**Driverless tractor cart for a final assembly line**

**Who needs it**
- An integrator is fitting out one tractor plant. It needs an automated guided transfer cart that takes a tractor without tyres to the tyre station, parks on the floor lift there and rises with it. The finished tractor then drives off astride the cart.
- 24 carts a year.

**Load and fit**
- Payload 10 t: 40% on the front axle, 60% on the rear.
- Front rests: 940 mm apart, 562 mm high. Rear rests: 590 mm apart, 499 mm high, 3,263 mm further back.
- Shorter models: front axle about 160, 325 or 475 mm nearer the rear, 525 mm high.
- Tractor belly: 350 mm above the floor, from 800 mm behind the front rests to 200 mm before the rear ones.
- Clear width between fitted tyres: 1,350 mm.
- Lift platform: 4,500 x 1,080 mm, 20 t, flush with the floor. All wheels must stand on it.
- Empty mass at most 3 t, for the site's hoist.

**Duty**
- 30 m/min laden.
- Travels lengthwise and sideways, and turns on the spot. Changes from lengthwise to sideways within 3 s.
- Stops from full speed within 0.5 m, laden, on a dusty floor (friction 0.3).
- Level indoor concrete, with gentle humps and hollows: at most 10 mm from highest to lowest under the cart.
- 4 h between charges, moving half the time. Charges unattended at line stops.

**Site and safety**
- Follows code labels on the floor and takes orders by the plant's wireless network.
- ISO 3691-4; people work on all sides.
- Non-slip upper surfaces.
- A dead cart can be towed away.

**Maker**
- A builder of special vehicles with machining, printing, sheet metal, plate cutting, welding and painting. Suppliers cover castings, forgings, mouldings, gears, heat treatment, springs and electronics.

## Design

**1. What the brief asks of the wheels**

The payload puts 2.0 t on each front rest and 3.0 t on each rear one. I allow 2.5 t for the cart, so 12.5 t moves. Rolling at 1% takes 12,500 x 9.81 x 0.01 = 1.2 kN. Stopping at friction 0.3 and swinging loaded casters sideways are harder.

**2. Casters carry, two sprung units drive**

- Two fixed drive wheels amidships would be simpler, but can't move the cart sideways.
- Four steered drive wheels under the load would each bear about 3 t. Each would need a much larger tyre and steering gear, under a low tractor.
- I choose four swivel casters for the load and two steer-drive units on the centre line, at y = 640 and 2,490. Springs set the drive wheels' load, whatever the payload.

The casters stand at y = 195 and 3,400, lengthwise close to the rests. The payload gives the front pair 3.7 t and the rear pair 6.3 t. With the cart's own share, that is about 2.1 t on each front caster and 3.3 t on each rear one. They are rated 4.5 and 6 t. With one front caster idle, the worst rear one bears about 5 t, but the lone front one about 4.4 t with its wheels trailing, and 4.6 t with both drives in 10 mm hollows: stronger front casters are needed before release. Each has four narrow crowned wheels, which turn at their own speeds as the caster swings.

**3. A spine under the tractor's belly**

The 250 mm drive wheel is taller than the room for a stacked turntable allows. With the slewing ring above the tyre, the hatch would stand at 359 mm or more and touch the belly. So the tyre's crown runs inside the ring's 184 mm bore, with about 3 mm of air. The hatch tops out at 329 mm, tread bars included.

Each unit sweeps a 490 mm circle between main beams 500 mm apart.

**4. Springs that grip, and a frame heavy enough to hold them down**

Each unit hangs on an arm hinged 290 mm from the steering axis. Four springs sit 608 mm from the hinge, a lever of 2.1.

- Each spring is compressed from 228 to 145 mm at 10.8 N/mm: 0.896 kN. Four give 4 x 0.896 x 2.1 = 7.5 kN at the wheel. The unit's weight brings that to about 8.6 kN.
- At dry friction 0.55 the wheel grips with 4.7 kN, just above the drive's peak.
- The wheel moves about 14 mm down and 15 mm up, enough for the 10 mm floor.
- Both units together push up with 17.2 kN. An empty cart under 1.75 t would lift off its casters, so the thick plate frame also serves as ballast.

The arms point opposite ways: what braking takes off one drive wheel, it puts on the other.

**5. Torque needed, torque given**

| Axis | Needs | Has |
|---|---|---|
| Travel, both | 1.2 kN to roll, plus about 3.4 kN to swing all casters round | 7.96 N m x 70 x 0.9 = 500 N m a wheel, or 4.0 kN; 8.0 kN together |
| Steering, each | 8.6 kN x 0.55 x 20 mm = 95 N m | 2.39 x 70 x 155/30 x 0.8 = 690 N m |

- Travel speed is 3,000/70 x π x 0.25 = 33.7 m/min. The drive holds peak torque to the reducer's 560 N m.
- Steering runs at 50 degrees/s, 120 degrees each way. The ring is rated 3 t; the wheel puts about 1.2 t on it at full bump.
- The travel reducer lies inside a hollow stub axle. Two 32924 taper bearings take the wheel load, and a 0.5 mm shim keeps hub thrust off the reducer's flange.

**6. Frame and rests**

The main beams are 40 mm S355 plate. With the front axle in its rearmost place, the payload bends them by about 16 kN m. Two 40 x 250 sections give 833,000 mm³, so 19 MPa. The tail deck works harder: with the rear casters' wheels swung forward, 58.9 kN x 190 mm = 11.2 kN m on at least 54,800 mm³ (2 x 263 x 25² / 6, without the side walls) is 204 MPa, against a yield of 345.

The front rests stand outboard, on bars across the beams. Acetal pads protect the axles: 19.6 kN on the smallest, a 144 x 105 low pad, is 1.3 MPa; acetal yields at about 60. The front row is stepped, with one high pad and three low ones for the shorter models.

**7. Power, leads and people**

- A 48 V, 150 Ah pack lies in the spine. Two copper bars on the left beam take the charge at stops.
- Each unit's seven motor and brake leads wind on a drum over the wheel and roll in a U as it steers. A slip ring would need height that isn't there.
- Leads to the tail run in two clipped bundles, clear of the casters.
- Two safety scanners at the front corners and one astern watch the surroundings. Four stop buttons drop contactors, torque and brakes.
- A camera reads the labels. A rescue socket releases the brakes for towing.

**8. Making 24 a year**

- **Frame:** flame-cut plate and sawn bar, welded. Casting patterns make no sense at this number. Caster and hinge seats go in 5 mm over thickness. After stress relief all eight are milled to one plane, since a rigid frame on uneven seats would leave a caster idle. Paint goes on last, with sand in the wet top coat wherever bars stay open to a foot, the cross bar included, and on the corner arms and scanner roofs; the eight milled seats and those of posts, pads, support beams and lamps are masked.
- **Swing arms and turntables:** laser-cut S355, welded, then milled and bored.
- **Hub, axle and cap:** turned C45. The pinion is hobbed and case hardened.
- **Covers:** 3 mm aluminium 5052, punched and folded, with tread bars embossed on the punch press. The wings beside the deck cover have 25 mm legs: flat, they would see about 580 MPa under a 1 kN step between the bars and stay bent; with legs it is about 73 MPa.
- **Lead drum, fence and clamps:** printed PA12, with no mould.
- **Bought:** motors, reducers, slewing rings, bearings, tyres, casters, battery, drives, scanners and controls.

**9. Assembly and service**

1. Weld, stress relieve, mill, drill and paint the frame.
2. Build each drive complete on the bench.
3. Raise drives and casters from below; dowels and pilots place them.
4. Fit the electrics and cables, then lower in the battery.
5. Fit covers, corner arms and rests. Zero the steering and test every stop.

The battery cover comes off first for service. A drive is changed from below, with the cart on stands: the price of the low spine.

**10. Check against the brief**

- Payload 10 t: met by calculation in the frame, missed on a lone front caster, so the front casters must be stronger; load test to follow.
- Rests and shorter models: met, at 562, 525 and 499 mm, 940 and 590 mm apart and 3,263 mm from front to rear.
- Belly 350 mm: met, 329 mm.
- Width 1,350 mm: met, 1,212 mm over the side lifting eyes.
- Lift: met. The cart is 4,106 mm long, its tyre contacts stay within 431 mm of the centre line as the casters swing, and it weighs 12.5 t laden.
- Mass 3 t: about 2.2 t as drawn, 2.5 t allowed, both without the ballast for stronger springs; to be weighed with it. The hoist takes two deck eyes and a sling under the tail; each M20 eye may bear 1.2 t upright, 0.86 t at 45 degrees, so its share has to be worked out from the weighed cart.
- Speed 30 m/min: met, 33.7. Starting with the casters crosswise takes 1.2 + 3.4 = 4.6 kN, but in dusty hollows both drives grip with 4.0: missed there without the stronger springs below.
- Floor within 10 mm: the wheels' travel covers it. With the cart empty, a 10 mm hump under the front drive takes about 1.6 kN off the front casters, which may then lift; the ballast asked for below must prevent that, to be tested.
- Lengthwise to sideways in 3 s: 90/50 = 1.8 s plus ramps; to be tested.
- Stop in 0.5 m: 2 x 8.6 x 0.3 = 5.2 kN gives 0.30 m from 30 m/min, to which the controller must hold the cart. With both drive wheels in 10 mm hollows it is 0.39 m, leaving 0.2 s for reaction. Sideways, the rear drive must hold about 0.8 of the mass: 2.6 / 0.8 = 3.2 kN gives 0.49 m, and 0.62 m in a hollow: missed by this sum. The rear wheel load asked for below makes it 0.33 m. To be tested.
- Sideways and on the spot, laden: missed by estimate in hollows and on dust, otherwise to be tested, and the weakest point. The rear casters stand 910 mm behind the rear drive, which needs an estimated 3.8 kN to start a turn. It has 4.0 kN rated, but in a 10 mm hollow it grips with only about 3.7 kN. On a dusty floor, at friction 0.3, it grips with 2.6 kN, too little by this estimate. On the spot the front drive must push too: the 3.4 kN that swings the casters, 1.3 in front and 2.1 behind, asks (1.3 x 2,295 + 2.1 x 910) / 1,850 = 2.6 kN of it, and in a dusty hollow it grips with 2.0 kN. Stronger springs must therefore load the rear wheel with 3.8 / 0.3 = 12.7 kN and the front one with 2.6 / 0.3 = 8.7 kN, even in a hollow. Tyres and arms have to be worked out for that, and so has the ballast, within the 3 t, that keeps the empty cart on its casters.
- 4 h: 0.6 kW of rolling at 70% for 2 h, and 0.3 kW of controls for 4 h, make about 2.9 of 7.2 kWh; to be tested. Unattended charging: provided, by the side contacts.
- Labels, wireless and towing: provided; to be tested on site.
- ISO 3691-4: to be assessed and tested.
- Non-slip top: provided, by tread bars on the deck, spine, nose and tail covers, corner tops included, and by a gritted coat on the cross bar, the painted bars, the corner arms and the scanner roofs. Beside the deck cover, two wings close gaps 113 mm wide and leave 18 mm at most. In the tail, a lid closes the 410 mm between spine cover and cross bar, where a foot could go in. The 3 mm spine cover will give underfoot, and the lid less, as a welded bearer halves its span; to be tested, and a cover that stays bent needs bearers too.
- Known limit: the front rests lie outside the casters. By estimate, half a tonne on one alone lifts the empty cart's far casters, so the axle must land on both. In case it doesn't, the cart needs a fixed foot near each front rest, just clear of the floor's humps, to catch it; the lean that remains and the scanners' free view have to be worked out.

**11. Grip, tipping and front casters: not yet solved in the model**

The model that follows has none of the changes that section 10 asks for on these points. Release waits for all of them: people could be hurt, and a laden cart could stick on a dusty floor.

design.py (build123d, millimetres) builds the pieces and their assembly, and ends with product, the parts list, where each made piece names the folder of its shop programs. Its other words: bodies: what moves as one, the first standing still; joins: how the copies of a body hold; joints: a tree, each at 0 in the pose drawn; stops: copies that meet at the end of a range; couples: gears, screws, belts and cables; rolls: how it runs on the floor; springs: their two ends; cables: drawn only; order: each copy with the way it comes from, and how far; show: about six seconds of the product at work; along: threaded on before the wire is fixed; carries: the load of its use; yearly: how many are made in a year; spec: the ratings, loads, sizes and flows of such a product; drives: what moves each axis; tools: tool points with their payload. Part 1 of 5:

FILE: design.py
"""Tractor carrier: a 10 t automated guided transfer cart with two sprung steer-drive units and four casters."""

import math
from collections import defaultdict

from build123d import *

# x runs across, y from the frame's front face to the tail, z up from the floor.

# ---------------------------------------------------------------- frame
CLEAR, SPINE_TOP, TOP = 30, 280, 440
PLATE, WALL, BAR_R, WELD_GAP = 25, 40, 3, 1
SEAT_Z = SPINE_TOP - PLATE
SEAT_STOCK = 5  # caster pads, hinge seats and tail deck are welded in so much thicker; their eight seats are then milled to one plane
TAIL_DECK_Z = SEAT_Z - SEAT_STOCK
WELL = 250  # half the width between the main beams
SPINE = WELL + WALL
BEAM_X = WELL + WALL / 2
BODY, BAR_T, FRONT_BAR_H, BAR_H = 517, 50, 130, 120
MID_BAR_Y, CROSS_Y, CROSS_T, CROSS_LOW, LEG_X = 420, 735, 60, 278, 465
CROSS_RELIEF_W, CROSS_RELIEF_H = 200, 10  # room for the front drum's lead clamp at full bump
RAIL_X, RAIL_W = 460, 70
DECK_END, DECK_BAR_Y, DECK_BAR_W, DECK_BAR_H = 980, 895, 60, 50
BEAM_CHIN = ((290, SPINE_TOP), (290, 225), (380, 135), (380, CLEAR))  # clears the front caster
BEAM_HEEL = ((3130, CLEAR), (3195, 95), (3195, 190), (3290, TAIL_DECK_Z))  # clears the rear caster
DIAPHRAGM_Y, DIAPHRAGM_TOP, HORN_W, TAIL_FLOOR_Y = (1020, 1375, 2070), 200, 40, 2870
FLOOR_TOP = CLEAR + WALL
TAIL, TAIL_Y, TAIL_CROSS_Y, TAIL_END, TAIL_LOW, TAIL_GUSSET = 535, 2920, 3400, 3640, 110, 100
TAIL_IN = TAIL - PLATE
TAIL_GUSSET_L = 140  # the deck's slanted corner covers the caster's plate and runs out over the beam's heel
TAIL_GUSSET_ANGLE = math.degrees(math.atan2(TAIL_GUSSET_L, TAIL_GUSSET))
TAIL_END_LOW, TAIL_WEB_W, TAIL_WEB_H, GUSSET_BAR = 90, 370, 60, (52, 12, 50)
LEDGE_X, LEDGE_W, LEDGE_H, LEDGE_L, LEDGE_PITCH = (325, 500), 30, 20, 440, 400
TAG_W, TAG_H, TAG_T, TAG_Z, TAG_PITCH = 170, 36, 3, 222, 140
EYE_X, EYE_TURN, EYE_HOLE = 245, {-1: 0, 1: 70}, 44  # a crane takes these two, and a sling under the tail
TAIL_EYE = (3120, 190)  # these two lie flat, for towing and lashing
EYE_M, EYE_OUT, EYE_IN, EYE_H, EYE_COLLAR, EYE_SHANK = 20, 72, 40, 71, 40, 30  # DIN 580 M20
HOOK_REACH, HOOK_H, HOOK_T, HOOK_SHELF = 36, 32, 6, 10
HOOKS = ((500, 283), (780, 283), (2350, 245), (2630, 245))  # y and z on each main beam; they hold the cables off the steering units

# ---------------------------------------------------------------- supports
SUPPORT_X, SUPPORT_W, SUPPORT_H, SUPPORT_Y = 470, 120, 60, (90, 795)
SUPPORT_TOP = TOP + SUPPORT_H
SUPPORT_BOLT_Y, SUPPORT_BOLT_X = (135, 690), (-18, 18)
RACK_W, LIP_T, LIP_H, LIP_SCREW_Y, LIP_SCREW_Z = 144, 12, 40, range(190, 731, 90), 478
SEAT_Y, SEAT_L, SEAT_H, SEAT_SCREW_PITCH, SEAT_SCREW_Z = 162, 170, 50, 50, 34
TAB_W, TAB_T, TAB_H, TAB_Z = 60, 10, 65, 535
RIB_Y, RIB_T, RIB_H = (475, 650, 780), 15, 45
PAD_T, LOW_PAD_T, PAD_GAP, PAD_PITCH, PAD_R, PAD_EDGE = 12, 25, 5, 60, 6, 1
LOW_PADS = [(a + PAD_GAP, b - PAD_GAP) for a, b in zip((SEAT_Y + SEAT_L + TAB_T, *(y + RIB_T for y in RIB_Y)), RIB_Y)]
CROSS_BAR_L, CROSS_BAR_W, CROSS_BAR_T = 1000, 220, 40
CROSS_BAR_Y, CROSS_BAR_TOP = TAIL_CROSS_Y + CROSS_BAR_W / 2, SPINE_TOP + CROSS_BAR_T
CROSS_BAR_BOLT_X = (-470, -80, 80, 470)
POST_X, POST_W, POST_WALL, POST_R, POST_H, POST_VENT = 295, 180, 10, 15, 122, 14
POST_FOOT, POST_FOOT_T, POST_BOLTS = (260, 200), 10, (226, 140)
POST_CAP, POST_CAP_T, POST_PAD, POST_HOLE_PITCH, POST_HOLE_Z = (200, 220), 35, (190, 210), 95, 11
POST_LIP_T, POST_LIP_H, POST_LIP_SCREW_Z, POST_LIP_PITCH = 10, 56, 18, 120

# ---------------------------------------------------------------- corner arms
ARM_X, ARM_Z, ARM_REACH = 458, 347, 205
ARM_W, ARM_H, ARM_WALL, ARM_R = 70, 50, 4, 6
ARM_FLANGE, ARM_FLANGE_T, ARM_BOLTS = (124, 74), 10, (100, 44)
GUARD_Z, GUARD_T, GUARD_BEND, GUARD_W, GUARD_BACK, GUARD_TIP, GUARD_R, GUARD_TURN = (100, 206), 6, 8, 128, 74, 62, 22, 45
ROOF_BACK, ROOF_LAP = 58, 38
LEAD_HOLE, LEAD_Z, BUTTON_HOLE, KEY_HOLE = 22, 245, 10, 9
SCANNER_SCREW_Z, SCANNER_PITCH = 166, 56
SCANNER_W, SCANNER_Z, SCANNER_FRONT, OPTICS_D, OPTICS_LOW = 100, (148, 185), 36, 80, 112
SCANNER_GLAND = (18, 12)  # it swivels, and the scanner's own lead leaves it sideways under the roof
BUTTON_Z, BUTTON_BOX, BUTTON_D, BUTTON_SCREW, BUTTON_ELBOW = 298, 85, 92, (20, -18), (14, 54)
LAMP_Y, LAMP_D = -160, 50
BOSS_W, BOSS_T = 32, 10
TAIL_BUTTON = (440, 185)

# ---------------------------------------------------------------- covers
SHEET, SHEET_R = 3, 4
COVER = SPINE + SHEET_R + SHEET
TREAD_PITCH, TREAD_BARS, TREAD_STEP, TREAD_MARGIN = 80, 5, 11, 16
TREAD_L, TREAD_W, TREAD_H = 44, 3, 1.5  # embossed in plain sheet instead of rolled
DECK_FRONT_LOW, DECK_SIDE_LOW, DECK_SCREW_Y, DECK_GAP = 355, 345, (90, 580, 950), 5
STRIP_W, STRIP_T, STRIP_Y = 16, 8, (10, 975)
STRIP_SCREW_Y = (BAR_T / 2, MID_BAR_Y + BAR_T / 2, DECK_BAR_Y)
SPINE_LOW, SPINE_SEAM, SPINE_END = 245, 2130, 2990
SPINE_SCREW_Y = ((1030, 1555, 2080), (2180, 2880))
HATCH, HATCH_Y, HATCH_H, HATCH_LIP, HATCH_SCREW_X, HATCH_SCREW_Y = 205, (2165, 2785), 44, 28, 222, (2290, 2660)
OPENING, OPENING_Y = 198, (2185, 2768)
NOSE, NOSE_Y, NOSE_TOP, NOSE_FLANGE, NOSE_SIDE, NOSE_LAP = 320, -200, 308, 336, 432, 262
NOSE_SCREW_X, NOSE_SCREW_Z, NOSE_LAP_X, NOSE_LAP_Z = (-200, 0, 200), 324, 280, (77, 243)
NOSE_TOP_SCREW_Y, NOSE_TAB = -96, (60, 30)
SIDE_FLANGE, SIDE_SCREW_X, SIDE_SCREW_Z = 460, 449, (60, 150, 240)
WINDOW, WINDOW_AT = (240, 70), (190, 165)
PANE_T, PANE_LAP = 3, 10  # keeps fingers from the caster
GROMMET_ALONG = 52
CLEAT_X, CLEAT_L, CLEAT_LEG, CLEAT_T, CLEAT_HOLE, CLEAT_PITCH = 345, 40, 30, 3, 19, 20
TAIL_COVER_Y = (TAIL_Y + 2, TAIL_CROSS_Y - 2)
LEDGE_Y = sum(TAIL_COVER_Y) / 2
SKIRT_Y, SKIRT_TOP, SKIRT_TAB, SKIRT_SLOT = (2755, 2912, 3600), 140, 32, (22, 46)
SKIRT_TAB_SCREWS, SKIRT_SCREW_Y, SKIRT_SCREW_Z = (2735, (55, 115)), (2980, 3270, 3560), 126
TOE_Z, TOE_PITCH = 57, 220
TOE_BAR = (250, 20, 6)  # it stiffens the slanted face of a skirt
WING_X, WING, WING_LEG = 354, 53, 25  # middle, half width and legs of the wings that close the deck beside its cover
WING_Y, WING_SCREW_Y = (2, CROSS_Y + CROSS_T - 2), (BAR_T / 2, MID_BAR_Y + BAR_T / 2, CROSS_Y + CROSS_T / 2)
TAIL_LID_Y, TAIL_LID_SCREW_Y = (SPINE_END + 2, TAIL_CROSS_Y - 2), (3010, 3380)
BEARER_W = 16  # it carries the tail lid's middle, and the cable clips go in on both sides of it

# ---------------------------------------------------------------- suspension, y from the steering axis
# The rear unit is turned end for end: what braking takes off one drive wheel, it puts on the other.
UNITS = {"front": Pos(0, 640), "rear": Pos(0, 2490) * Rot(0, 0, 180)}
HINGE_Y, HINGE_Z, SHAFT_D, SHAFT_L, SWING_RANGE = -290, 222, 30, 436, (-2.88, 2.94)
SWING_Z, SWING_T, SWING_W, SWING_Y, SWING_HOLE = 257, 20, 370, (-320, 275), 232
SWING_TOP = SWING_Z + SWING_T
FORK_W, FORK_TAPER, WEB_TAPER = 300, (-230, -150), (50, 130)
LUG_X, LUG_R, GREASE_WAY, NIPPLE_STEM = 118, 30, 4, 5.5
BUSH_D, BUSH_FLANGE, BUSH_FLANGE_T, BUSH_PRESS, RUN_PLAY = 38, 48, 12, 0.08, 0.1
BUSH_BORE = SHAFT_D + BUSH_PRESS  # the press closes it to 30
DOWEL_D, DOWEL_L = 8, 20
BLOCK_X, BLOCK_W, BLOCK_L, BLOCK_LOW, BLOCK_PITCH, END_FLOAT = 180, 50, 100, 195, 70, 0.5
KEEPER_L, KEEPER_H, KEEPER_T, KEEPER_BITE, KEEPER_PLAY, KEEPER_SCREW = 56, 22, 6, 5, 0.4, (18, 22)
HINGE_SEAT_L = 110
WEB_W, FOOT_W, FOOT_Z, FOOT_END, FOOT_SLOT = 260, 330, 90, 365, (24, 40)
FOOT_TOP = FOOT_Z + SWING_T
SPRING_X, SPRING_Y, SPRING_D, SPRING_WIRE, SPRING_COILS, SPRING_FREE = (-126, -42, 42, 126), 318, 68, 7, 10, 228  # 10.8 N/mm, 900 N as fitted
SPRING_L = SEAT_Z - FOOT_TOP
BRIDGE_Y = (285, 365)
ROD_D, ROD_NECK, ROD_TRAVEL, ROD_THREAD, ROD_TAP, ROD_RELIEF = 40, 20, 32, 26, 24, (13, 4)
ROD_SHOULDER, ROD_SEAT = FOOT_TOP + ROD_TRAVEL, FOOT_Z - ROD_TRAVEL
BIG_WASHER = (17, 50, 3)  # ISO 7093 M16

# ---------------------------------------------------------------- steering
MODULE, RING_TEETH, PINION_TEETH, BACKLASH, STEER_RATIO, STEER_RANGE = 2, 155, 30, 0.16, 70, 120
TABLE_Z, TABLE_T, TABLE_R, TABLE_LOBE = 202, 20, 150, 60
TABLE_TOP = TABLE_Z + TABLE_T
TYRE_SLOT, CAP_SLOT, LEAD_WINDOW_X, LEAD_WINDOW_W = (94, 206), (68, 144), (72, 106), 50
RING_BORE, RING_RACE, RING_H, RING_PCD, INNER_PCD = 184, 240, 32, 270, 208
SEAT_DEPTH, SEAT_D = 2, 320  # both seats of the slewing ring are milled after welding, each with a 240 pilot
INNER_Z, OUTER_TOP = TABLE_TOP - SEAT_DEPTH, SWING_Z + SEAT_DEPTH
INNER_TOP = INNER_Z + RING_H
INNER_ANGLES = [a + b for a in (0, 180) for b in (-40, -20, 20, 40)]
PINION_ANGLE, PINION_R = 210, MODULE * (RING_TEETH + PINION_TEETH) / 2
PINION_X, PINION_Y = PINION_R * math.cos(math.radians(PINION_ANGLE)), PINION_R * math.sin(math.radians(PINION_ANGLE))
PINION_Z, PINION_HUB, PINION_HUB_H, PINION_FACE, PINION_BORE, PINION_SET_Z = 208, 44, 20, 25, 22, 10
KEY_W, KEY_L, KEY_DEEP, KEYWAY_TO = 6, 36, 3.5, 13.8  # DIN 6885 A 6 x 6
GEAR_FLANGE, GEAR_PCD, GEAR_PILOT, GEAR_BODY, GEAR_LOW, GEAR_AXIS_Z, GEAR_NECK = 90, 100, 80, 86, 88, 130, 76
STEER_MOTOR = dict(flange=80, flange_t=8, pcd=90, screw=6, pilot=70, body=76, length=114, bore=40, shaft=19, shaft_l=32, rear=12, box=24)
LIMIT_R, LIMIT_SWING, LIMIT_STEM = 180, 133, SWING_T + 2  # the pinion passes 2 under a switch, and trips it 3 degrees past the steering range
LIMIT_ANGLES = (PINION_ANGLE + LIMIT_SWING, PINION_ANGLE - LIMIT_SWING)

# ---------------------------------------------------------------- the leads' loop on the swing plate
# The leads wind on a drum over the wheel, turn back in a U and lie along a fence; at full lock the U has rolled 39 to 46 degrees.
DRUM_R, DRUM_ARC, DRUM_FLOOR, DRUM_GAP, DRUM_RIM, DRUM_POST = 86, (75, 340), 4, 1.5, 12, 14
DRUM_ANGLES = (70, 110, 250, 290)
DRUM_OPENINGS = (((-58, 4), (44, 28)), ((78, 8), (24, 68)))  # middle and size, for the steering leads and the travel leads
FENCE_R, FENCE_ARC, FENCE_FOOT, FENCE_FOOT_T, FENCE_ANGLES = 200, (222, 322), 15, 4, (230, 272, 314)
GUIDE_WALL, GUIDE_H, GUIDE_LIP, GUIDE_LIP_T = 3, 21, 8, 2
# three lanes from drum and fence into the loop: the middle of each, and the diameters of its leads from below
LANES, LOOM_W = ((6, (12, 6)), (16, (8, 8)), (24, (8, 6, 4))), 28
LOOP_BEND, LOOP_ANGLE, LOOP_STAGGER, WOUND_TO = 38, 280, 6, 185
CLAMP, CLAMP_PITCH, CLAMP_BITE, CLAMP_TURN, CLAMP_Y, INSERT = (52, 12), 40, 0.4, 7, -80, (5, 8)

# ---------------------------------------------------------------- travel, along the wheel's axis from its middle
WHEEL_D, TYRE_W, TRAVEL_RATIO = 250, 80, 70
AXLE_Z = WHEEL_D / 2
HUB_D, HUB_W, HUB_PCD, HUB_RIM, TYRE_PRESS = 200, 88, 183, 206, 0.2
TYRE_RING, CUP_PRESS, SHIM_T = (201, 212), 0.05, 0.5
BEARING_IN, BEARING_OUT, BEARING_W, CUP_W, SPACER_W = 120, 165, 29, 23, 6  # 32924, back to back
CUP_SPACER, CONE_SPACER = (152, BEARING_OUT - 0.2), (BEARING_IN + 0.2, 134)
SHOULDER = 26
OUTER_FACE = SHOULDER - 2 * BEARING_W - SPACER_W
HUB_SHOULDER, CAP_SPIGOT = SHOULDER - BEARING_W + CUP_W, OUTER_FACE + BEARING_W - CUP_W  # cups and spacer are clamped between these
SEAL_IN, SEAL_OUT, SEAL_W, SEAL_AT, SEAL_GRIP = 135, 160, 12, 31, (0.8, 0.3)
NUT_D, NUT_W, NUT_PCD, NUT_PIN, AXLE_PITCH, AXLE_END, AXLE_RELIEF, AXLE_ROOT = 148, 12, 134, 6, 2, -51, 4, 117  # M120 x 2
CARRIER_X, CARRIER_T, CARRIER_W, CARRIER_LOW, CARRIER_HEEL = 47, 20, 200, 76, 90
GUSSET, GUSSET_T, GUSSET_Y, GUSSET_CLIP = (45, 70), 12, 88, 8
REDUCER_D, REDUCER_PCD, REDUCER_FLANGE_T, OUTPUT_D, OUTPUT_PCD = 100, 118, 21, 80, 58
MOTOR_X = CARRIER_X + CARRIER_T + REDUCER_FLANGE_T
CAP_T, CAP_DISH, CAP_ROOM = 10, 166, 154
CAP_FACE = -HUB_W / 2 - CAP_T
TRAVEL_MOTOR = dict(flange=130, flange_t=12, pcd=145, screw=8, pilot=110, body=126, length=110, bore=70, shaft=22, shaft_l=36, rear=40, box=40)
BRAKE_D, BRAKE_L, ENCODER_D, ENCODER_L, PILOT_L = 110, 25, 56, 18, 4

# ---------------------------------------------------------------- casters
CASTERS = ((250, 195), (310, 3400))
CASTER_WHEEL = {"front": (150, 32), "rear": (180, 40)}  # diameter and width of each of the four
CASTER_TRAIL, CASTER_LEG, CASTER_TREAD, CASTER_CROWN, CASTER_EDGE, CASTER_PIN, CASTER_GAP = 80, 20, 15, 400, 4, 40, 1
CASTER_PLATE, CASTER_PLATE_T, CASTER_BOLTS, CASTER_HEAD = (200, 160), 20, (160, 120), 160
CASTER_PAD, CASTER_SEAT_R, CASTER_PILOT, CASTER_PILOT_H = (220, 180), 16, 40, 6

# ---------------------------------------------------------------- electrics
PANEL_Y, PANEL_T, PANEL_W, PANEL_LOW, PANEL_SHELF = 10, 3, 510, 40, -185
PANEL_SCREW_X, PANEL_SCREW_Y, PANEL_WINDOW, PANEL_WINDOW_R, PANEL_WINDOW_Z = (-200, 0, 200), 35, (120, 56), 12, 255
EAR, EAR_T, SOCKET_H = 12, 4, 10
# device: middle, and width, height, depth of its case; two ears take its screws
PANEL_DEVICES = {"Vehicle controller": ((-160, 215), (150, 110, 60)), "Safety controller": ((160, 215), (140, 110, 90)), "Converter": ((-180, 100), (110, 70, 55)),
                 "Wireless client": ((-60, 100), (60, 70, 35)), "Horn": ((205, 100), (50, 50, 35))}
BOARD, BOARD_T, BOARD_AT, BOARD_HOLES, STANDOFF_L = (130, 80), 1.6, (75, 100), (120, 70), 10
BOARD_PLUGS = {"left lamp": (14, 28), "right lamp": (28, 28), "horn": (46, 28), "supply": (-46, -28), "control": (28, -28)}
HEAT_PLATE, HEAT_T, HEAT_Y, HEAT_BOLTS = (470, 200), 10, 1168, (276, 160)
HEAT_TOP = FLOOR_TOP + HEAT_T
TRAVEL_DRIVE, STEER_DRIVE, BUS_BLOCK = (160, 80, 70), (150, 64, 50), (160, 44, 40)
TRAVEL_DRIVE_X, STEER_DRIVE_X = 80, 188  # the front unit's on the left, the rear unit's on the right
CONTACTOR, CONTACTOR_AT = (56, 48, 60), ((-120, 1298), (120, 1298))
FUSE, FUSE_AT = (110, 32, 35), (-135, 1347)
BRAKE_MODULE, BRAKE_MODULE_AT = (90, 56, 45), (0, 1337)
ISOLATOR_AT, ISOLATOR_D, ISOLATOR_L, ISOLATOR_PITCH = (1322, 185), 50, 62, 76
BATTERY, BATTERY_Y, BATTERY_BOLTS = (400, 560, 200), 1742, (280, 600)
CHARGE_AT, CHARGE_WINDOW, CHARGE_BLOCK, CHARGE_T, CHARGE_BOLTS = (1640, 150), (104, 84), (150, 190), 12, (126, 150)  # on the outside of the left main beam
CONTACT, CONTACT_T, CONTACT_X, CONTACT_PITCH = (40, 170), 10, 32, 60
LUG_T, LUG_REACH, LUG_H, LUG_ROOM, LUG_WASHER = 2, 14, 18, 32, (6.4, 14, 1.5)
CAMERA_BAR, CAMERA_BAR_T, CAMERA_BOLT_X, CAMERA, CAMERA_PITCH = (350, 60), 6, 163, (70, 70, 50), 50
DECK_END_T, DECK_END_Z, DECK_END_SCREW_Z = 3, (281, 438), (345, 415)
CONTROL, CONTROL_T, CONTROL_AT, CONTROL_PITCH, CONTROL_WINDOW = (190, 70), 3, (290, 215), 166, (140, 50)  # on the tail's end, beside each stop button
FITTING_STEP = 50
FITTINGS = {-1: ("Reset button", "Rescue socket", "Key switch"), 1: ("Scanner socket", "Antenna", "Pendant socket")}  # from the middle outwards
FITTING_D, FITTING_PITCH, FITTING_STEM = 16, 1.5, 14
# The tail's leads run in two bundles of four, each clipped to the tail floor, the tail web and the tail deck, clear of the casters.
CLIP_BORE, CLIP_R, CLIP_W, CLIP_T, CLIP_REACH = 12, 9, 15, 1.6, 21
BUNDLE_X, BUNDLE_PITCH, FLOOR_CLIP_Y, WEB_CLIP_Y, DECK_CLIP_X, DECK_CLIP_Y = 20, 5, 3115, TAIL_CROSS_Y + WALL / 2, 130, 3572

# ---------------------------------------------------------------- screws
# The screws of frame, drives and casters go in with medium threadlocker, which isn't listed among the joins
PITCH = {3: 0.5, 4: 0.7, 5: 0.8, 6: 1, 8: 1.25, 10: 1.5, 12: 1.75, 16: 2, 20: 2.5}
CLEARANCE = {3: 3.4, 4: 4.5, 5: 5.5, 6: 6.6, 8: 9, 10: 11, 12: 13.5}
CAP_HEAD = {3: (5.5, 2.5), 4: (7, 3), 5: (8.5, 4), 6: (10, 5), 8: (13, 6), 10: (16, 8), 12: (18, 10)}  # ISO 4762: across, key
BUTTON_HEAD = {4: (7.6, 2.5), 5: (9.5, 3), 6: (10.5, 4), 8: (14, 5)}  # ISO 7380
SUNK_HEAD, SUNK_KEY = 2.24, {4: 2.5, 5: 3, 6: 4, 10: 6, 12: 8}  # ISO 10642
CLINCH = {4: (5.4, 7.9), 5: (6.4, 8.7)}  # shank, body
STANDOFF_D = 4.2
DRILL_POINT = 118

X, Y, Z = Vector(1, 0, 0), Vector(0, 1, 0), Vector(0, 0, 1)
SIDES = (-1, 1)
HAND = {-1: "left", 1: "right"}
UP = (Align.CENTER, Align.CENTER, Align.MIN)


# ================================================================ features
def at(x, y, z, out=Z, across=None):
    """A place whose z points out of the work."""
    return Location(Plane((x, y, z), x_dir=across, z_dir=out))


def grid(pitches, z=0, out=Z, x=0, y=0):
    """The four corners of a bolt pattern."""
    return [at(x + a * pitches[0] / 2, y + b * pitches[1] / 2, z, out) for a in SIDES for b in SIDES]


def polar(r, angle):
    return r * math.cos(math.radians(angle)), r * math.sin(math.radians(angle))


def circle(pcd, count, z=0, out=Z, x=0, y=0):
    """A bolt circle, its first hole half a pitch from x."""
    return [at(x + u, y + v, z, out) for u, v in (polar(pcd / 2, (k + 0.5) * 360 / count) for k in range(count))]


def turned(*points):
    """A solid of revolution about z through (diameter, z) points."""
    return Solid.revolve(Face(Wire.make_polygon([(d / 2, 0, z) for d, z in points])), 360, Axis.Z)


def plain(d, depth):
    return turned((0, 0), (d, 0), (d, -depth), (0, -depth))


def clear(m, depth):
    return plain(CLEARANCE[m], depth)


def sunk(m, depth):
    head, d = SUNK_HEAD * m, CLEARANCE[m]
    return turned((0, 0), (head, 0), (d, (d - head) / 2), (d, -depth), (0, -depth))


def tapped(m, depth):
    """A blind thread, with the tap drill's hole and point below it."""
    core, deep = round(m - PITCH[m], 2), depth + math.ceil(2 * PITCH[m])
    return turned((0, 0), (m, 0), (m, -depth), (core, -depth), (core, -deep), (0, -deep - core / 2 / math.tan(math.radians(DRILL_POINT / 2))))


def reamed(d, depth):
    """A blind dowel hole, with the drill's point below it."""
    return turned((0, 0), (d, 0), (d, -depth), (0, -depth - d / 2 / math.tan(math.radians(DRILL_POINT / 2))))


def holes(tool, places):
    add([place * tool for place in places], mode=Mode.SUBTRACT)


def block(xs, ys, zs, mode=Mode.ADD):
    (x0, x1), (y0, y1), (z0, z1) = sorted(xs), sorted(ys), sorted(zs)
    add(Solid.make_box(x1 - x0, y1 - y0, z1 - z0, Plane((x0, y0, z0))), mode=mode)


def folded(points, plane, t=SHEET, r=SHEET_R):
    """The section of a folded sheet: points run along one face, and the metal lies to their left."""
    p = [Vector(*q) for q in points]
    ways = [(b - a).normalized() for a, b in zip(p, p[1:])]
    left = [Vector(-w.Y, w.X) for w in ways]
    edges, ends = [], []
    for off in (0, t):
        start = p[0] + left[0] * off
        first = start
        for corner, u, v, m, n in zip(p[1:], ways, ways[1:], left, left[1:]):
            turn = math.copysign(1, u.cross(v).Z)
            reach = r + t if turn > 0 else -r
            centre = corner + (m + n) * (reach / (1 + m.dot(n)))
            arc = [centre + k * (off - reach) for k in (m, (m + n).normalized(), n)]
            edges += [Edge.make_line(start, arc[0]), Edge.make_three_point_arc(*arc)]
            start = arc[2]
        edges.append(Edge.make_line(start, p[-1] + left[-1] * off))
        ends.append((first, p[-1] + left[-1] * off))
    return plane * Face(Wire(edges + [Edge.make_line(a, b) for a, b in zip(*ends)]))


def tread(plane, us, vs, keep=()):
    """Places of the tread bars on one flat of a cover, us by vs on that plane; keep: (u, v, half width, half height) that stay smooth."""
    half, reach = TREAD_PITCH / 2, (TREAD_L + TREAD_W + 4 * TREAD_H) / 8 ** 0.5
    (u0, u1), (v0, v1) = sorted(us), sorted(vs)
    across, along, bars = int((u1 - u0) / TREAD_PITCH) + 1, int((v1 - v0) / TREAD_PITCH) + 1, []
    for i in range(-across, across + 1):
        for j in range(-along + (i + along) % 2, along + 1, 2):
            angle = 45 if i % 2 else 135
            for k in range(TREAD_BARS):
                du, dv = polar((k - (TREAD_BARS - 1) / 2) * TREAD_STEP, angle + 90)
                u, v = (u0 + u1) / 2 + i * half + du, (v0 + v1) / 2 + j * half + dv
                inside = min(u - u0, u1 - u, v - v0, v1 - v) >= reach + TREAD_MARGIN
                if inside and all(abs(u - a) > w + reach or abs(v - b) > h + reach for a, b, w, h in keep):
                    bars.append(Location(plane) * Pos(u, v) * Rot(0, 0, angle))
    return bars


def embossed(cover, bars):
    """The cover with a tread bar raised at each place, and the like hollow under it."""
    hood = Shell(Solid.extrude_taper(Face.make_rect(TREAD_L + 2 * TREAD_H, TREAD_W + 2 * TREAD_H), Z * TREAD_H, 45).faces().sort_by(Axis.Z)[1:])
    foot = Wire(hood.edges().group_by(Axis.Z)[0])
    marks = [(place, Plane(place)) for bar in bars for place in (bar, bar * Pos(0, 0, -SHEET))]
    faces = []
    for face in cover.faces():
        mine = []
        if face.geom_type == GeomType.PLANE and face.area > TREAD_PITCH ** 2:
            normal, middle, box = face.normal_at(), face.center(), face.bounding_box().add(0.1)
            mine = [place for place, p in marks if abs(p.z_dir.dot(normal)) > 0.999 and abs((p.origin - middle).dot(normal)) < 0.01
                    and all(a <= v <= b for a, v, b in zip(box.min, p.origin, box.max))]
        faces.append(Face(face.outer_wire(), [*face.inner_wires(), *(foot.moved(place) for place in mine)]) if mine else face)
        faces += [hood.moved(place) for place in mine]
    return Solid(Shell(faces)) if bars else cover


def gear(teeth):
    """The outline of an involute spur gear, 20 degrees, with a tooth on +x."""
    pitch = MODULE * teeth / 2
    base, tip, root = pitch * math.cos(math.radians(20)), pitch + MODULE, pitch - 1.25 * MODULE
    involute = lambda r: math.tan(a := math.acos(min(base / r, 1))) - a
    half = lambda r: math.degrees((math.pi * MODULE / 2 - BACKLASH) / (2 * pitch) + involute(pitch) - involute(r))
    low, edges = max(base, root), []
    for k in range(teeth):
        spot = lambda r, way, more=0: polar(r, (k + more) * 360 / teeth + way * half(r))
        for way in SIDES:
            edges.append(Edge.make_three_point_arc(spot(low, way), spot(pitch, way), spot(tip, way)))
            if low > root:
                edges.append(Edge.make_line(spot(root, way), spot(low, way)))
        edges += [Edge.make_line(spot(tip, -1), spot(tip, 1)), Edge.make_line(spot(root, 1), spot(root, -1, 1))]
    return Face(Wire(edges))


def thread(place, m, depth, male=False, pitch=None):
    return {"male": male, "d": m, "pitch": pitch or PITCH[m], "from": list(place.position), "to": list((place * Pos(0, 0, -depth)).position)}


# ================================================================ hole patterns that two pieces share
def arm_bolts(side, y):
    return [at(side * ARM_X + a * ARM_BOLTS[0] / 2, y, ARM_Z + b * ARM_BOLTS[1] / 2, -Y) for a in SIDES for b in SIDES]


def cleat_screws(side, y):
    return [at(side * CLEAT_X + a * CLEAT_PITCH / 2, y, NOSE_TOP + CLEAT_HOLE, -Y) for a in SIDES]


def cleat_foot_screws(side, z):
    return [at(side * CLEAT_X + a * CLEAT_PITCH / 2, -CLEAT_HOLE, z) for a in SIDES]


def ears(size, z=0):
    """The two screws of a device, in its own frame."""
    return [at(a * (size[0] + EAR) / 2, 0, z) for a in SIDES]


def on_panel(x, z):
    return at(x, PANEL_Y, z, -Y, X)


def board_holes(z=0):
    return [at(a * BOARD_HOLES[0] / 2, b * BOARD_HOLES[1] / 2, z) for a in (-1, 0, 1) for b in SIDES]


def on_heat_plate(x):
    return at(x, HEAT_Y, HEAT_TOP, Z, -Y if x > 0 else Y)


def button_screws(place, back):
    """From behind a wall of that thickness into the stop button."""
    return [place * at(a * BUTTON_SCREW[0], BUTTON_SCREW[1], -back, -Z) for a in SIDES]


def front_button(x):
    return at(x, -ARM_REACH - ARM_H / 2, BUTTON_Z, -Y, X)


def tail_button(side):
    return at(side * TAIL_BUTTON[0], TAIL_END, TAIL_BUTTON[1], Y, -X)


def scanner_screws(place, back):
    return [place * at(-GUARD_BACK - back, a * SCANNER_PITCH / 2, SCANNER_SCREW_Z, -X) for a in SIDES]


def corner_guard(side):
    return Pos(side * ARM_X, -ARM_REACH) * Rot(0, 0, side * GUARD_TURN - 90)


def control_plate(side):
    return at(side * CONTROL_AT[0], TAIL_END, CONTROL_AT[1], Y, X * side)


def pair(pitch, z=0):
    return [at(a * pitch / 2, 0, z) for a in SIDES]


def ring_of(r, angles, z):
    return [at(*polar(r, a), z) for a in angles]


def nose_top_screw(side, z):
    return at(side * NOSE_LAP_X, NOSE_TOP_SCREW_Y, z)


def seat_screws():
    return [at(RACK_W / 2, a * SEAT_SCREW_PITCH / 2, SEAT_SCREW_Z, X) for a in SIDES]


TAIL_GUARD = Pos(0, TAIL_END + GUARD_BACK) * Rot(0, 0, 90)
TAIL_LEADS = [tail_button(side) * at(0, BUTTON_ELBOW[1], -WALL, -Z) for side in SIDES]
FLOOR_CLIPS = [at(side * (BUNDLE_X + CLIP_REACH), FLOOR_CLIP_Y, FLOOR_TOP, Z, -X * side) for side in SIDES]
WEB_CLIPS = [at(side * (BUNDLE_X + CLIP_REACH), WEB_CLIP_Y, TAIL_DECK_Z - TAIL_WEB_H, -Z, -X * side) for side in SIDES]
DECK_CLIPS = [at(side * DECK_CLIP_X, DECK_CLIP_Y - CLIP_REACH, TAIL_DECK_Z, -Z, Y) for side in SIDES]
HEAT_DEVICES = [(name, size, side * x) for name, size, x in (("Travel drive", TRAVEL_DRIVE, TRAVEL_DRIVE_X), ("Steering drive", STEER_DRIVE, STEER_DRIVE_X)) for side in SIDES] + [("Bus block", BUS_BLOCK, 0)]
FLOOR_DEVICES = [("Contactor", CONTACTOR, spot) for spot in CONTACTOR_AT] + [("Main fuse", FUSE, FUSE_AT), ("Brake module", BRAKE_MODULE, BRAKE_MODULE_AT)]
# the middles of the bends by which the leads run onto the drum and off the fence, and a clamp at each
FEED_ANGLE = math.degrees(math.asin((LOOP_BEND + LANES[0][0]) / (DRUM_R - LOOP_BEND)))
FEED_CENTRE, LEAVE_CENTRE = polar(DRUM_R - LOOP_BEND, FEED_ANGLE), polar(FENCE_R - LOOP_BEND - 2 * LANES[0][0], FENCE_ARC[0])
SIDE_RUN = LEAVE_CENTRE[0] - LOOP_BEND - 2 * LANES[0][0]
DRUM_CLAMP = Pos(*FEED_CENTRE, SWING_TOP) * Rot(0, 0, CLAMP_TURN) * Pos(LOOP_BEND + LOOM_W / 2, 0)
ARM_CLAMP = Pos(SIDE_RUN + LOOM_W / 2, CLAMP_Y, SWING_TOP)
FENCE_SCREW_R = FENCE_R + (GUIDE_WALL + FENCE_FOOT + 1) / 2


# ================================================================ frame: S355, welded, then milled, drilled and painted
def make_main_beam(side):
    notches = [(DECK_BAR_Y - DECK_BAR_W / 2, DECK_BAR_W, DECK_BAR_H), (CROSS_Y, CROSS_T, BAR_H), (MID_BAR_Y, BAR_T, BAR_H)]
    step = TAIL_Y + WALL - WELD_GAP
    with BuildPart() as beam:
        with BuildSketch(Plane.YZ):
            Polygon((BAR_T, SPINE_TOP), *BEAM_CHIN, *BEAM_HEEL, (step, TAIL_DECK_Z), (step, SPINE_TOP), (DECK_END, SPINE_TOP), (DECK_END, TOP), (BAR_T, TOP), align=None)
            for y, width, depth in notches:
                with Locations((y + width / 2, TOP - depth / 2)):
                    Rectangle(width + 2 * WELD_GAP, depth, mode=Mode.SUBTRACT)
            if side < 0:
                with Locations(ISOLATOR_AT):
                    Circle(ISOLATOR_D / 2 + 2, mode=Mode.SUBTRACT)
                with Locations(CHARGE_AT):
                    RectangleRounded(*CHARGE_WINDOW[::-1], 15, mode=Mode.SUBTRACT)
        extrude(amount=WALL / 2, both=True)
        holes(tapped(6, 14), [at(0, y, TOP) for y in DECK_SCREW_Y] + [at(0, y, SPINE_TOP) for ys in SPINE_SCREW_Y for y in ys] + [at(0, DECK_END, z, Y) for z in DECK_END_SCREW_Z])
        holes(tapped(5, 12), [at(side * WALL / 2, SKIRT_TAB_SCREWS[0], z, X * side) for z in SKIRT_TAB_SCREWS[1]])
        if side < 0:
            holes(tapped(5, 12), [at(-WALL / 2, ISOLATOR_AT[0] + a * ISOLATOR_PITCH / 2, ISOLATOR_AT[1], -X) for a in SIDES])
            holes(tapped(6, 14), [at(-WALL / 2, *CHARGE_AT, -X, Z) * p for p in grid(CHARGE_BOLTS)])
    return beam.part


def make_front_bar():
    with BuildPart() as bar:
        with BuildSketch(Plane.YZ):
            with Locations((BAR_T / 2, TOP - FRONT_BAR_H / 2)):
                RectangleRounded(BAR_T, FRONT_BAR_H, BAR_R)
        extrude(amount=BODY, both=True)
        holes(tapped(8, 18), [p for side in SIDES for p in arm_bolts(side, 0)])
        holes(tapped(6, 14), [at(x, 0, NOSE_SCREW_Z, -Y) for x in NOSE_SCREW_X] + [at(x, PANEL_SCREW_Y, TOP - FRONT_BAR_H, -Z) for x in PANEL_SCREW_X])
        holes(tapped(5, 12), [at(x, STRIP_SCREW_Y[0], TOP) for x in (-WING_X, 0, WING_X)])
        holes(tapped(4, 10), [p for side in SIDES for p in cleat_screws(side, 0)])
    return bar.part


def make_mid_bar():
    with BuildPart() as bar:
        with BuildSketch(Plane.YZ):
            with Locations((0, -BAR_H / 2)):
                RectangleRounded(BAR_T, BAR_H, BAR_R)
        extrude(amount=BODY, both=True)
        holes(tapped(5, 12), [at(x, 0, 0) for x in (-WING_X, 0, WING_X)])
    return bar.part


def make_cross_plate():
    relief = [(CROSS_RELIEF_W / 2, TOP - BAR_H + CROSS_RELIEF_H), (CROSS_RELIEF_W / 2 + CROSS_RELIEF_H, TOP - BAR_H)]
    half = [*relief, (SPINE + WELD_GAP, TOP - BAR_H), (SPINE + WELD_GAP, CLEAR), (LEG_X, CLEAR), (LEG_X, CROSS_LOW), (BODY, CROSS_LOW), (BODY, TOP)]
    with BuildPart() as plate:
        with BuildSketch(Plane.XZ):
            Polygon(*half, *[(-x, z) for x, z in half[::-1]], align=None)
        extrude(amount=-CROSS_T)
        holes(tapped(5, 12), [at(side * SIDE_SCREW_X, 0, z, -Y) for side in SIDES for z in SIDE_SCREW_Z] + [at(side * WING_X, CROSS_T / 2, TOP) for side in SIDES])
    return plate.part


def make_rail(start, end, bolts):
    with BuildPart() as rail:
        with BuildSketch(Plane.XZ):
            with Locations((0, -BAR_H / 2)):
                RectangleRounded(RAIL_W, BAR_H, BAR_R)
        extrude(amount=start - end)
        holes(tapped(12, 24), [at(x, bolts - start, 0) for x in SUPPORT_BOLT_X])
    return rail.part


def make_front_rail():
    return make_rail(BAR_T, MID_BAR_Y, SUPPORT_BOLT_Y[0])


def make_back_rail():
    return make_rail(MID_BAR_Y + BAR_T, CROSS_Y, SUPPORT_BOLT_Y[1])


def make_deck_bar():
    with BuildPart() as bar:
        with BuildSketch(Plane.YZ):
            with Locations((0, -DECK_BAR_H / 2)):
                RectangleRounded(DECK_BAR_W, DECK_BAR_H, BAR_R)
        extrude(amount=SPINE, both=True)
        holes(tapped(EYE_M, EYE_SHANK + 4), [at(side * EYE_X, 0, 0) for side in SIDES])
        holes(tapped(5, 12), [at(0, 0, 0)])
    return bar.part


def make_floor_plate():
    start, end = DIAPHRAGM_Y[0], DIAPHRAGM_Y[-1] + WALL
    with BuildPart() as floor:
        with BuildSketch(Plane.XY.offset(CLEAR)):
            with Locations((0, (start + end) / 2)):
                Rectangle(2 * WELL, end - start)
        extrude(amount=WALL)
        holes(tapped(10, 22), grid(BATTERY_BOLTS, FLOOR_TOP, y=BATTERY_Y))
        holes(tapped(8, 14), grid(HEAT_BOLTS, FLOOR_TOP, y=HEAT_Y))
        holes(tapped(5, 12), [Pos(*spot, FLOOR_TOP) * p for _, size, spot in FLOOR_DEVICES for p in ears(size)])
    return floor.part


def make_tail_floor():
    with BuildPart() as floor:
        with BuildSketch(Plane.XY.offset(CLEAR)):
            with Locations((0, TAIL_FLOOR_Y)):
                Rectangle(2 * WELL, BEAM_HEEL[0][0] - TAIL_FLOOR_Y, align=(Align.CENTER, Align.MIN))
        extrude(amount=WALL)
        holes(tapped(6, 14), FLOOR_CLIPS)
    return floor.part


def make_diaphragm():  # cables pass on both sides of the horn, which carries the cover
    half = [(WELL, FLOOR_TOP), (WELL, DIAPHRAGM_TOP), (HORN_W / 2, DIAPHRAGM_TOP), (HORN_W / 2, SPINE_TOP)]
    with BuildPart() as plate:
        with BuildSketch(Plane.XZ):
            Polygon(*half, *[(-x, z) for x, z in half[::-1]], align=None)
        extrude(amount=-WALL)
    return plate.part


def make_caster_pad():
    with BuildPart() as pad:
        with BuildSketch():
            Rectangle(*CASTER_PAD)
            Circle(CASTER_PILOT / 2, mode=Mode.SUBTRACT)
        extrude(amount=PLATE)
        holes(sunk(12, PLATE), grid(CASTER_BOLTS, PLATE))
        holes(tapped(6, 14), [at(CAMERA_BOLT_X - CASTERS[0][0], 0, PLATE)])
    return pad.part


def make_hinge_seat():
    with BuildPart() as seat:
        with BuildSketch():
            Rectangle(WELL - BLOCK_X + BLOCK_W / 2, HINGE_SEAT_L, align=(Align.MAX, Align.CENTER))
        extrude(amount=PLATE)
        holes(plain(12, PLATE), [at(BLOCK_X + END_FLOAT - WELL, a * BLOCK_PITCH / 2, PLATE) for a in SIDES])
        holes(plain(DOWEL_D, PLATE), [at(BLOCK_X + END_FLOAT - WELL, 0, PLATE)])
    return seat.part


def make_spring_bridge():
    with BuildPart() as bridge:
        with BuildSketch():
            with Locations((0, sum(BRIDGE_Y) / 2 - SPRING_Y)):
                Rectangle(2 * WELL, BRIDGE_Y[1] - BRIDGE_Y[0])
        extrude(amount=PLATE)
        holes(sunk(12, PLATE), [at(x, 0, PLATE) for x in SPRING_X])
    return bridge.part


def make_tail_deck():
    half = [(WELL - TAIL_GUSSET, TAIL_CROSS_Y), (WELL, TAIL_CROSS_Y - TAIL_GUSSET_L), (WELL, TAIL_Y + WALL), (TAIL_IN, TAIL_Y + WALL), (TAIL_IN, TAIL_END - WALL)]
    with BuildPart() as deck:
        with BuildSketch(Plane.XY.offset(TAIL_DECK_Z)):
            Polygon(*half, *[(-x, y) for x, y in half[::-1]], align=None)
        extrude(amount=PLATE + SEAT_STOCK)
        with BuildSketch(Plane.XY.offset(TAIL_DECK_Z)):
            with Locations([(side * CASTERS[1][0], CASTERS[1][1]) for side in SIDES]):
                RectangleRounded(*CASTER_PAD, CASTER_SEAT_R)  # the casters' seats
        extrude(amount=SEAT_STOCK, mode=Mode.SUBTRACT)
        holes(plain(CASTER_PILOT, PLATE), [at(side * CASTERS[1][0], CASTERS[1][1], SPINE_TOP) for side in SIDES])
        holes(sunk(12, PLATE), [p for side in SIDES for p in grid(CASTER_BOLTS, SPINE_TOP, x=side * CASTERS[1][0], y=CASTERS[1][1])])
        holes(plain(12, PLATE + SEAT_STOCK), [at(x, CROSS_BAR_Y, SPINE_TOP) for x in CROSS_BAR_BOLT_X])
        holes(tapped(6, 14), DECK_CLIPS + [at(side * BEAM_X, y, SPINE_TOP) for side in SIDES for y in TAIL_LID_SCREW_Y])
    return deck.part


def make_tail_front():
    with BuildPart() as wall:
        with BuildSketch(Plane.XZ):
            Rectangle(TAIL_IN - SPINE, SPINE_TOP - TAIL_LOW, align=(Align.CENTER, Align.MIN))
        extrude(amount=-WALL)
    return wall.part


def make_tail_side(side):
    with BuildPart() as wall:
        with BuildSketch(Plane.YZ):
            with Locations((TAIL_Y, TAIL_LOW)):
                Rectangle(TAIL_END - TAIL_Y, SPINE_TOP - TAIL_LOW, align=Align.MIN)
        extrude(amount=PLATE / 2, both=True)
        holes(plain(EYE_M, PLATE), [at(side * PLATE / 2, *TAIL_EYE, X * side)])
        holes(tapped(6, 14), [at(side * PLATE / 2, y, SKIRT_SCREW_Z, X * side) for y in SKIRT_SCREW_Y])
    return wall.part


def make_tail_end():
    with BuildPart() as wall:
        with BuildSketch(Plane.XZ.offset(-TAIL_END)):
            with Locations((0, TAIL_END_LOW)):
                Rectangle(2 * TAIL_IN, SPINE_TOP - TAIL_END_LOW, align=(Align.CENTER, Align.MIN))
            with Locations([(side * CONTROL_AT[0], CONTROL_AT[1]) for side in SIDES]):
                RectangleRounded(*CONTROL_WINDOW, 12, mode=Mode.SUBTRACT)
        extrude(amount=WALL)
        holes(tapped(6, 14), [control_plate(side) * p for side in SIDES for p in pair(CONTROL_PITCH)])
        holes(clear(4, WALL), [p for side in SIDES for p in button_screws(tail_button(side), WALL)])
        holes(clear(5, WALL), scanner_screws(TAIL_GUARD, WALL))
        holes(plain(BUTTON_HOLE, WALL), TAIL_LEADS)
    return wall.part


def make_tail_web():
    with BuildPart() as web:
        with BuildSketch(Plane.XZ):
            with Locations((0, TAIL_DECK_Z)):
                Rectangle(TAIL_WEB_W, TAIL_WEB_H, align=(Align.CENTER, Align.MAX))
        extrude(amount=-WALL)
        holes(tapped(8, 14), [at(a * TAG_PITCH / 2, 0, TAG_Z, -Y) for a in SIDES])
        holes(tapped(6, 14), [Pos(0, -TAIL_CROSS_Y) * p for p in WEB_CLIPS])
    return web.part


def make_tail_bearer():
    with BuildPart() as bearer:
        with BuildSketch(Plane.XZ):
            Rectangle(BEARER_W, PLATE + SEAT_STOCK, align=(Align.CENTER, Align.MAX))
        extrude(amount=TAIL_Y + WALL - TAIL_CROSS_Y)
    return bearer.part


def make_tail_gusset():
    length, thickness, height = GUSSET_BAR
    with BuildPart() as gusset:
        with BuildSketch(Plane.YZ):
            Rectangle(thickness, height, align=(Align.CENTER, Align.MAX))
        extrude(amount=length / 2, both=True)
    return gusset.part


def make_tail_plate():
    with BuildPart() as plate:
        with BuildSketch():
            RectangleRounded(TAG_W, TAG_H, BAR_R)
        extrude(amount=TAG_T)
        holes(clear(8, TAG_T), [at(a * TAG_PITCH / 2, 0, TAG_T) for a in SIDES])
    return plate.part


def make_ledge():
    with BuildPart() as ledge:
        with BuildSketch(Plane.XZ):
            Rectangle(LEDGE_W, LEDGE_H, align=(Align.CENTER, Align.MIN))
        extrude(amount=LEDGE_L / 2, both=True)
        holes(tapped(6, 12), [at(0, a * LEDGE_PITCH / 2, LEDGE_H) for a in SIDES])
    return ledge.part


def make_cable_hook():
    with BuildPart() as hook:
        with BuildSketch(Plane.XZ):
            Rectangle(HOOK_REACH, HOOK_H, align=(Align.MAX, Align.MIN))
            with Locations((-HOOK_REACH / 2, HOOK_SHELF)):
                RectangleRounded(HOOK_REACH - 2 * HOOK_T, HOOK_H, BAR_R, align=(Align.CENTER, Align.MIN), mode=Mode.SUBTRACT)
        extrude(amount=HOOK_T / 2, both=True)
    return hook.part


# ================================================================ supports
def make_support_beam(side):
    with BuildPart() as beam:
        with BuildSketch(Plane.XZ.offset(-SUPPORT_Y[0])):
            with Locations((0, TOP + SUPPORT_H / 2)):
                RectangleRounded(SUPPORT_W, SUPPORT_H, BAR_R)
        extrude(amount=SUPPORT_Y[0] - SUPPORT_Y[1])
        holes(sunk(12, SUPPORT_H), [at(side * (RAIL_X - SUPPORT_X) + x, y, SUPPORT_TOP) for x in SUPPORT_BOLT_X for y in SUPPORT_BOLT_Y])
        holes(tapped(6, 13), [at(a * PAD_PITCH / 2, sum(ys) / 2, SUPPORT_TOP) for ys in LOW_PADS for a in SIDES])
        holes(tapped(8, 16), [at(side * SUPPORT_W / 2, y, LIP_SCREW_Z, X * side) for y in LIP_SCREW_Y])
    return beam.part


def make_rack_lip():
    with BuildPart() as lip:
        with BuildSketch(Plane.XZ.offset(-SEAT_Y)):
            with Locations((0, SUPPORT_TOP)):
                Rectangle(LIP_T, LIP_H, align=(Align.CENTER, Align.MAX))
        extrude(amount=SEAT_Y - SUPPORT_Y[1])
        holes(clear(8, LIP_T), [at(LIP_T / 2, y, LIP_SCREW_Z, X) for y in LIP_SCREW_Y])
    return lip.part


def make_pad_seat():
    with BuildPart() as seat:
        with BuildSketch(Plane.YZ):
            with Locations((0, SEAT_H / 2)):
                RectangleRounded(SEAT_L, SEAT_H, 1)
        extrude(amount=RACK_W / 2, both=True)
        holes(tapped(6, 12), [at(a * PAD_PITCH / 2, 0, SEAT_H) for a in SIDES])
        holes(tapped(8, 16), seat_screws())  # for a side stop that some tractors need
    return seat.part


def make_seat_tab():
    with BuildPart() as tab:
        with BuildSketch(Plane.XZ):
            RectangleRounded(TAB_W, TAB_H, BAR_R, align=(Align.CENTER, Align.MIN))
        extrude(amount=TAB_T / 2, both=True)
    return tab.part


def make_pad_rib():
    with BuildPart() as rib:
        with BuildSketch(Plane.XZ) as outline:
            Rectangle(RACK_W, RIB_H, align=(Align.CENTER, Align.MIN))
            fillet(outline.vertices().group_by(Axis.Y)[-1], BAR_R)
        extrude(amount=-RIB_T)
    return rib.part

def make_pad(width, length, thickness):
    with BuildPart() as pad:
        with BuildSketch():
            RectangleRounded(width, length, PAD_R)
        extrude(amount=thickness)
        chamfer(pad.edges().group_by(Axis.Z)[-1], PAD_EDGE)
        holes(sunk(6, thickness), [at(a * PAD_PITCH / 2, 0, thickness) for a in SIDES])
    return pad.part


def make_high_pad():
    return make_pad(RACK_W, SEAT_L - 2 * PAD_GAP, PAD_T)


def make_low_pad(number):
    return make_pad(RACK_W, LOW_PADS[number][1] - LOW_PADS[number][0], LOW_PAD_T)


def make_post_pad():
    return make_pad(*POST_PAD, PAD_T)


def make_cross_bar():
    with BuildPart() as bar:
        with BuildSketch(Plane.YZ):
            with Locations((0, CROSS_BAR_T / 2)):
                RectangleRounded(CROSS_BAR_W, CROSS_BAR_T, BAR_R)
        extrude(amount=CROSS_BAR_L / 2, both=True)
        holes(sunk(12, CROSS_BAR_T), [at(x, 0, CROSS_BAR_T) for x in CROSS_BAR_BOLT_X])
        holes(tapped(12, 24), [p for side in SIDES for p in grid(POST_BOLTS, CROSS_BAR_T, x=side * POST_X)])
    return bar.part


def make_post_foot():
    with BuildPart() as foot:
        with BuildSketch():
            RectangleRounded(*POST_FOOT, 10)
        extrude(amount=POST_FOOT_T)
        holes(clear(12, POST_FOOT_T), grid(POST_BOLTS, POST_FOOT_T))
    return foot.part


def make_post_tube():
    with BuildPart() as tube:
        with BuildSketch():
            RectangleRounded(POST_W, POST_W, POST_R)
            RectangleRounded(POST_W - 2 * POST_WALL, POST_W - 2 * POST_WALL, POST_R - POST_WALL, mode=Mode.SUBTRACT)
        extrude(amount=POST_H)
        holes(plain(POST_VENT, POST_WALL), [at(-POST_W / 2, 0, POST_H / 2, -X)])
    return tube.part


def make_post_cap():
    with BuildPart() as cap:
        with BuildSketch(Plane.XZ):
            with Locations((0, POST_CAP_T / 2)):
                RectangleRounded(POST_CAP[0], POST_CAP_T, BAR_R)
        extrude(amount=POST_CAP[1] / 2, both=True)
        holes(tapped(6, 12), [at(a * PAD_PITCH / 2, 0, POST_CAP_T) for a in SIDES])
        holes(tapped(10, 18), [at(-POST_CAP[0] / 2, a * POST_LIP_PITCH / 2, POST_LIP_SCREW_Z, -X) for a in SIDES])
        holes(tapped(8, 16), [at(a * POST_HOLE_PITCH / 2, b * POST_CAP[1] / 2, POST_HOLE_Z, Y * b) for a in SIDES for b in SIDES])  # for end stops
    return cap.part


def make_post_lip():
    with BuildPart() as lip:
        with BuildSketch(Plane.YZ):
            RectangleRounded(POST_CAP[1], POST_LIP_H, 5, align=(Align.CENTER, Align.MIN))
        extrude(amount=-POST_LIP_T)
        holes(clear(10, POST_LIP_T), [at(0, a * POST_LIP_PITCH / 2, POST_LIP_SCREW_Z, X) for a in SIDES])
    return lip.part


# ================================================================ corner arms
def make_arm_flange():
    with BuildPart() as flange:
        with BuildSketch():
            RectangleRounded(*ARM_FLANGE, 5)
        extrude(amount=ARM_FLANGE_T)
        holes(clear(8, ARM_FLANGE_T), grid(ARM_BOLTS, ARM_FLANGE_T))
    return flange.part


ARM_MITRE = Plane((0, -ARM_REACH, ARM_Z), z_dir=(0, 1, 1))


def make_arm_tube():
    with BuildPart() as tube:
        with BuildSketch(Plane.XZ.offset(ARM_FLANGE_T)):
            with Locations((0, ARM_Z)):
                RectangleRounded(ARM_W, ARM_H, ARM_R)
                RectangleRounded(ARM_W - 2 * ARM_WALL, ARM_H - 2 * ARM_WALL, ARM_R - ARM_WALL, mode=Mode.SUBTRACT)
        extrude(amount=ARM_REACH + ARM_H)
        split(bisect_by=ARM_MITRE, keep=Keep.TOP)
        holes(plain(FITTING_D, ARM_WALL), [at(0, LAMP_Y, ARM_Z + ARM_H / 2)])  # M16 x 1.5 for the lamp
    return tube.part


def make_lamp_boss():
    with BuildPart() as boss:
        with BuildSketch():
            RectangleRounded(BOSS_W, BOSS_W, BAR_R)
        extrude(amount=-BOSS_T)
        holes(plain(FITTING_D, BOSS_T), [Pos()])  # M16 x 1.5, tapped in one with the tube
    return boss.part


def make_arm_post(side):
    with BuildPart() as tube:
        with BuildSketch(Plane.XY.offset(GUARD_Z[1])):
            with Locations((0, -ARM_REACH)):
                RectangleRounded(ARM_W, ARM_H, ARM_R)
                RectangleRounded(ARM_W - 2 * ARM_WALL, ARM_H - 2 * ARM_WALL, ARM_R - ARM_WALL, mode=Mode.SUBTRACT)
        extrude(amount=ARM_Z + ARM_H - GUARD_Z[1])
        split(bisect_by=ARM_MITRE, keep=Keep.BOTTOM)
        holes(clear(4, ARM_WALL), button_screws(front_button(0), ARM_WALL))
        holes(plain(KEY_HOLE, ARM_WALL), button_screws(front_button(0), ARM_H))  # screw and key pass here
        holes(plain(BUTTON_HOLE, ARM_WALL), [front_button(0) * Pos(0, BUTTON_ELBOW[1])])
        holes(plain(LEAD_HOLE, ARM_WALL), [at(-side * ARM_W / 2, -ARM_REACH, LEAD_Z, X * -side)])
    return tube.part


def make_scanner_guard():
    low, high = GUARD_Z[0], GUARD_Z[1] - GUARD_T
    with BuildPart() as guard:
        extrude(folded([(ROOF_LAP - ROOF_BACK, high), (-GUARD_BACK, high), (-GUARD_BACK, low), (GUARD_TIP, low)], Plane.XZ, GUARD_T, GUARD_BEND), GUARD_W / 2, both=True)
        fillet(guard.edges().filter_by(Axis.Z).group_by(Axis.X)[-1], GUARD_R)
        holes(clear(5, GUARD_T), scanner_screws(Pos(), 0))
    return guard.part


def make_scanner_roof():
    with BuildPart() as roof:
        with BuildSketch(flat(GUARD_Z[1] - GUARD_T)) as outline:
            with Locations((-ROOF_BACK, 0)):
                Rectangle(ROOF_BACK + GUARD_TIP, GUARD_W, align=(Align.MIN, Align.CENTER))
            fillet(outline.vertices().group_by(Axis.X)[-1], GUARD_R)
        extrude(amount=GUARD_T)
    return roof.part


# ================================================================ covers: tread plate, punched and folded
def flat(z):
    return Plane.XY.offset(z)


def upright(x, y, out):
    """The plane of an upright flat through x, y: u runs to the right as seen from outside, v is the height."""
    return Plane((x, y, 0), x_dir=Z.cross(out), z_dir=out)


DECK_FLANGES = [(BAR_T + DECK_GAP, MID_BAR_Y - DECK_GAP), (MID_BAR_Y + BAR_T + DECK_GAP, CROSS_Y - DECK_GAP), (CROSS_Y + CROSS_T + DECK_GAP, DECK_END)]
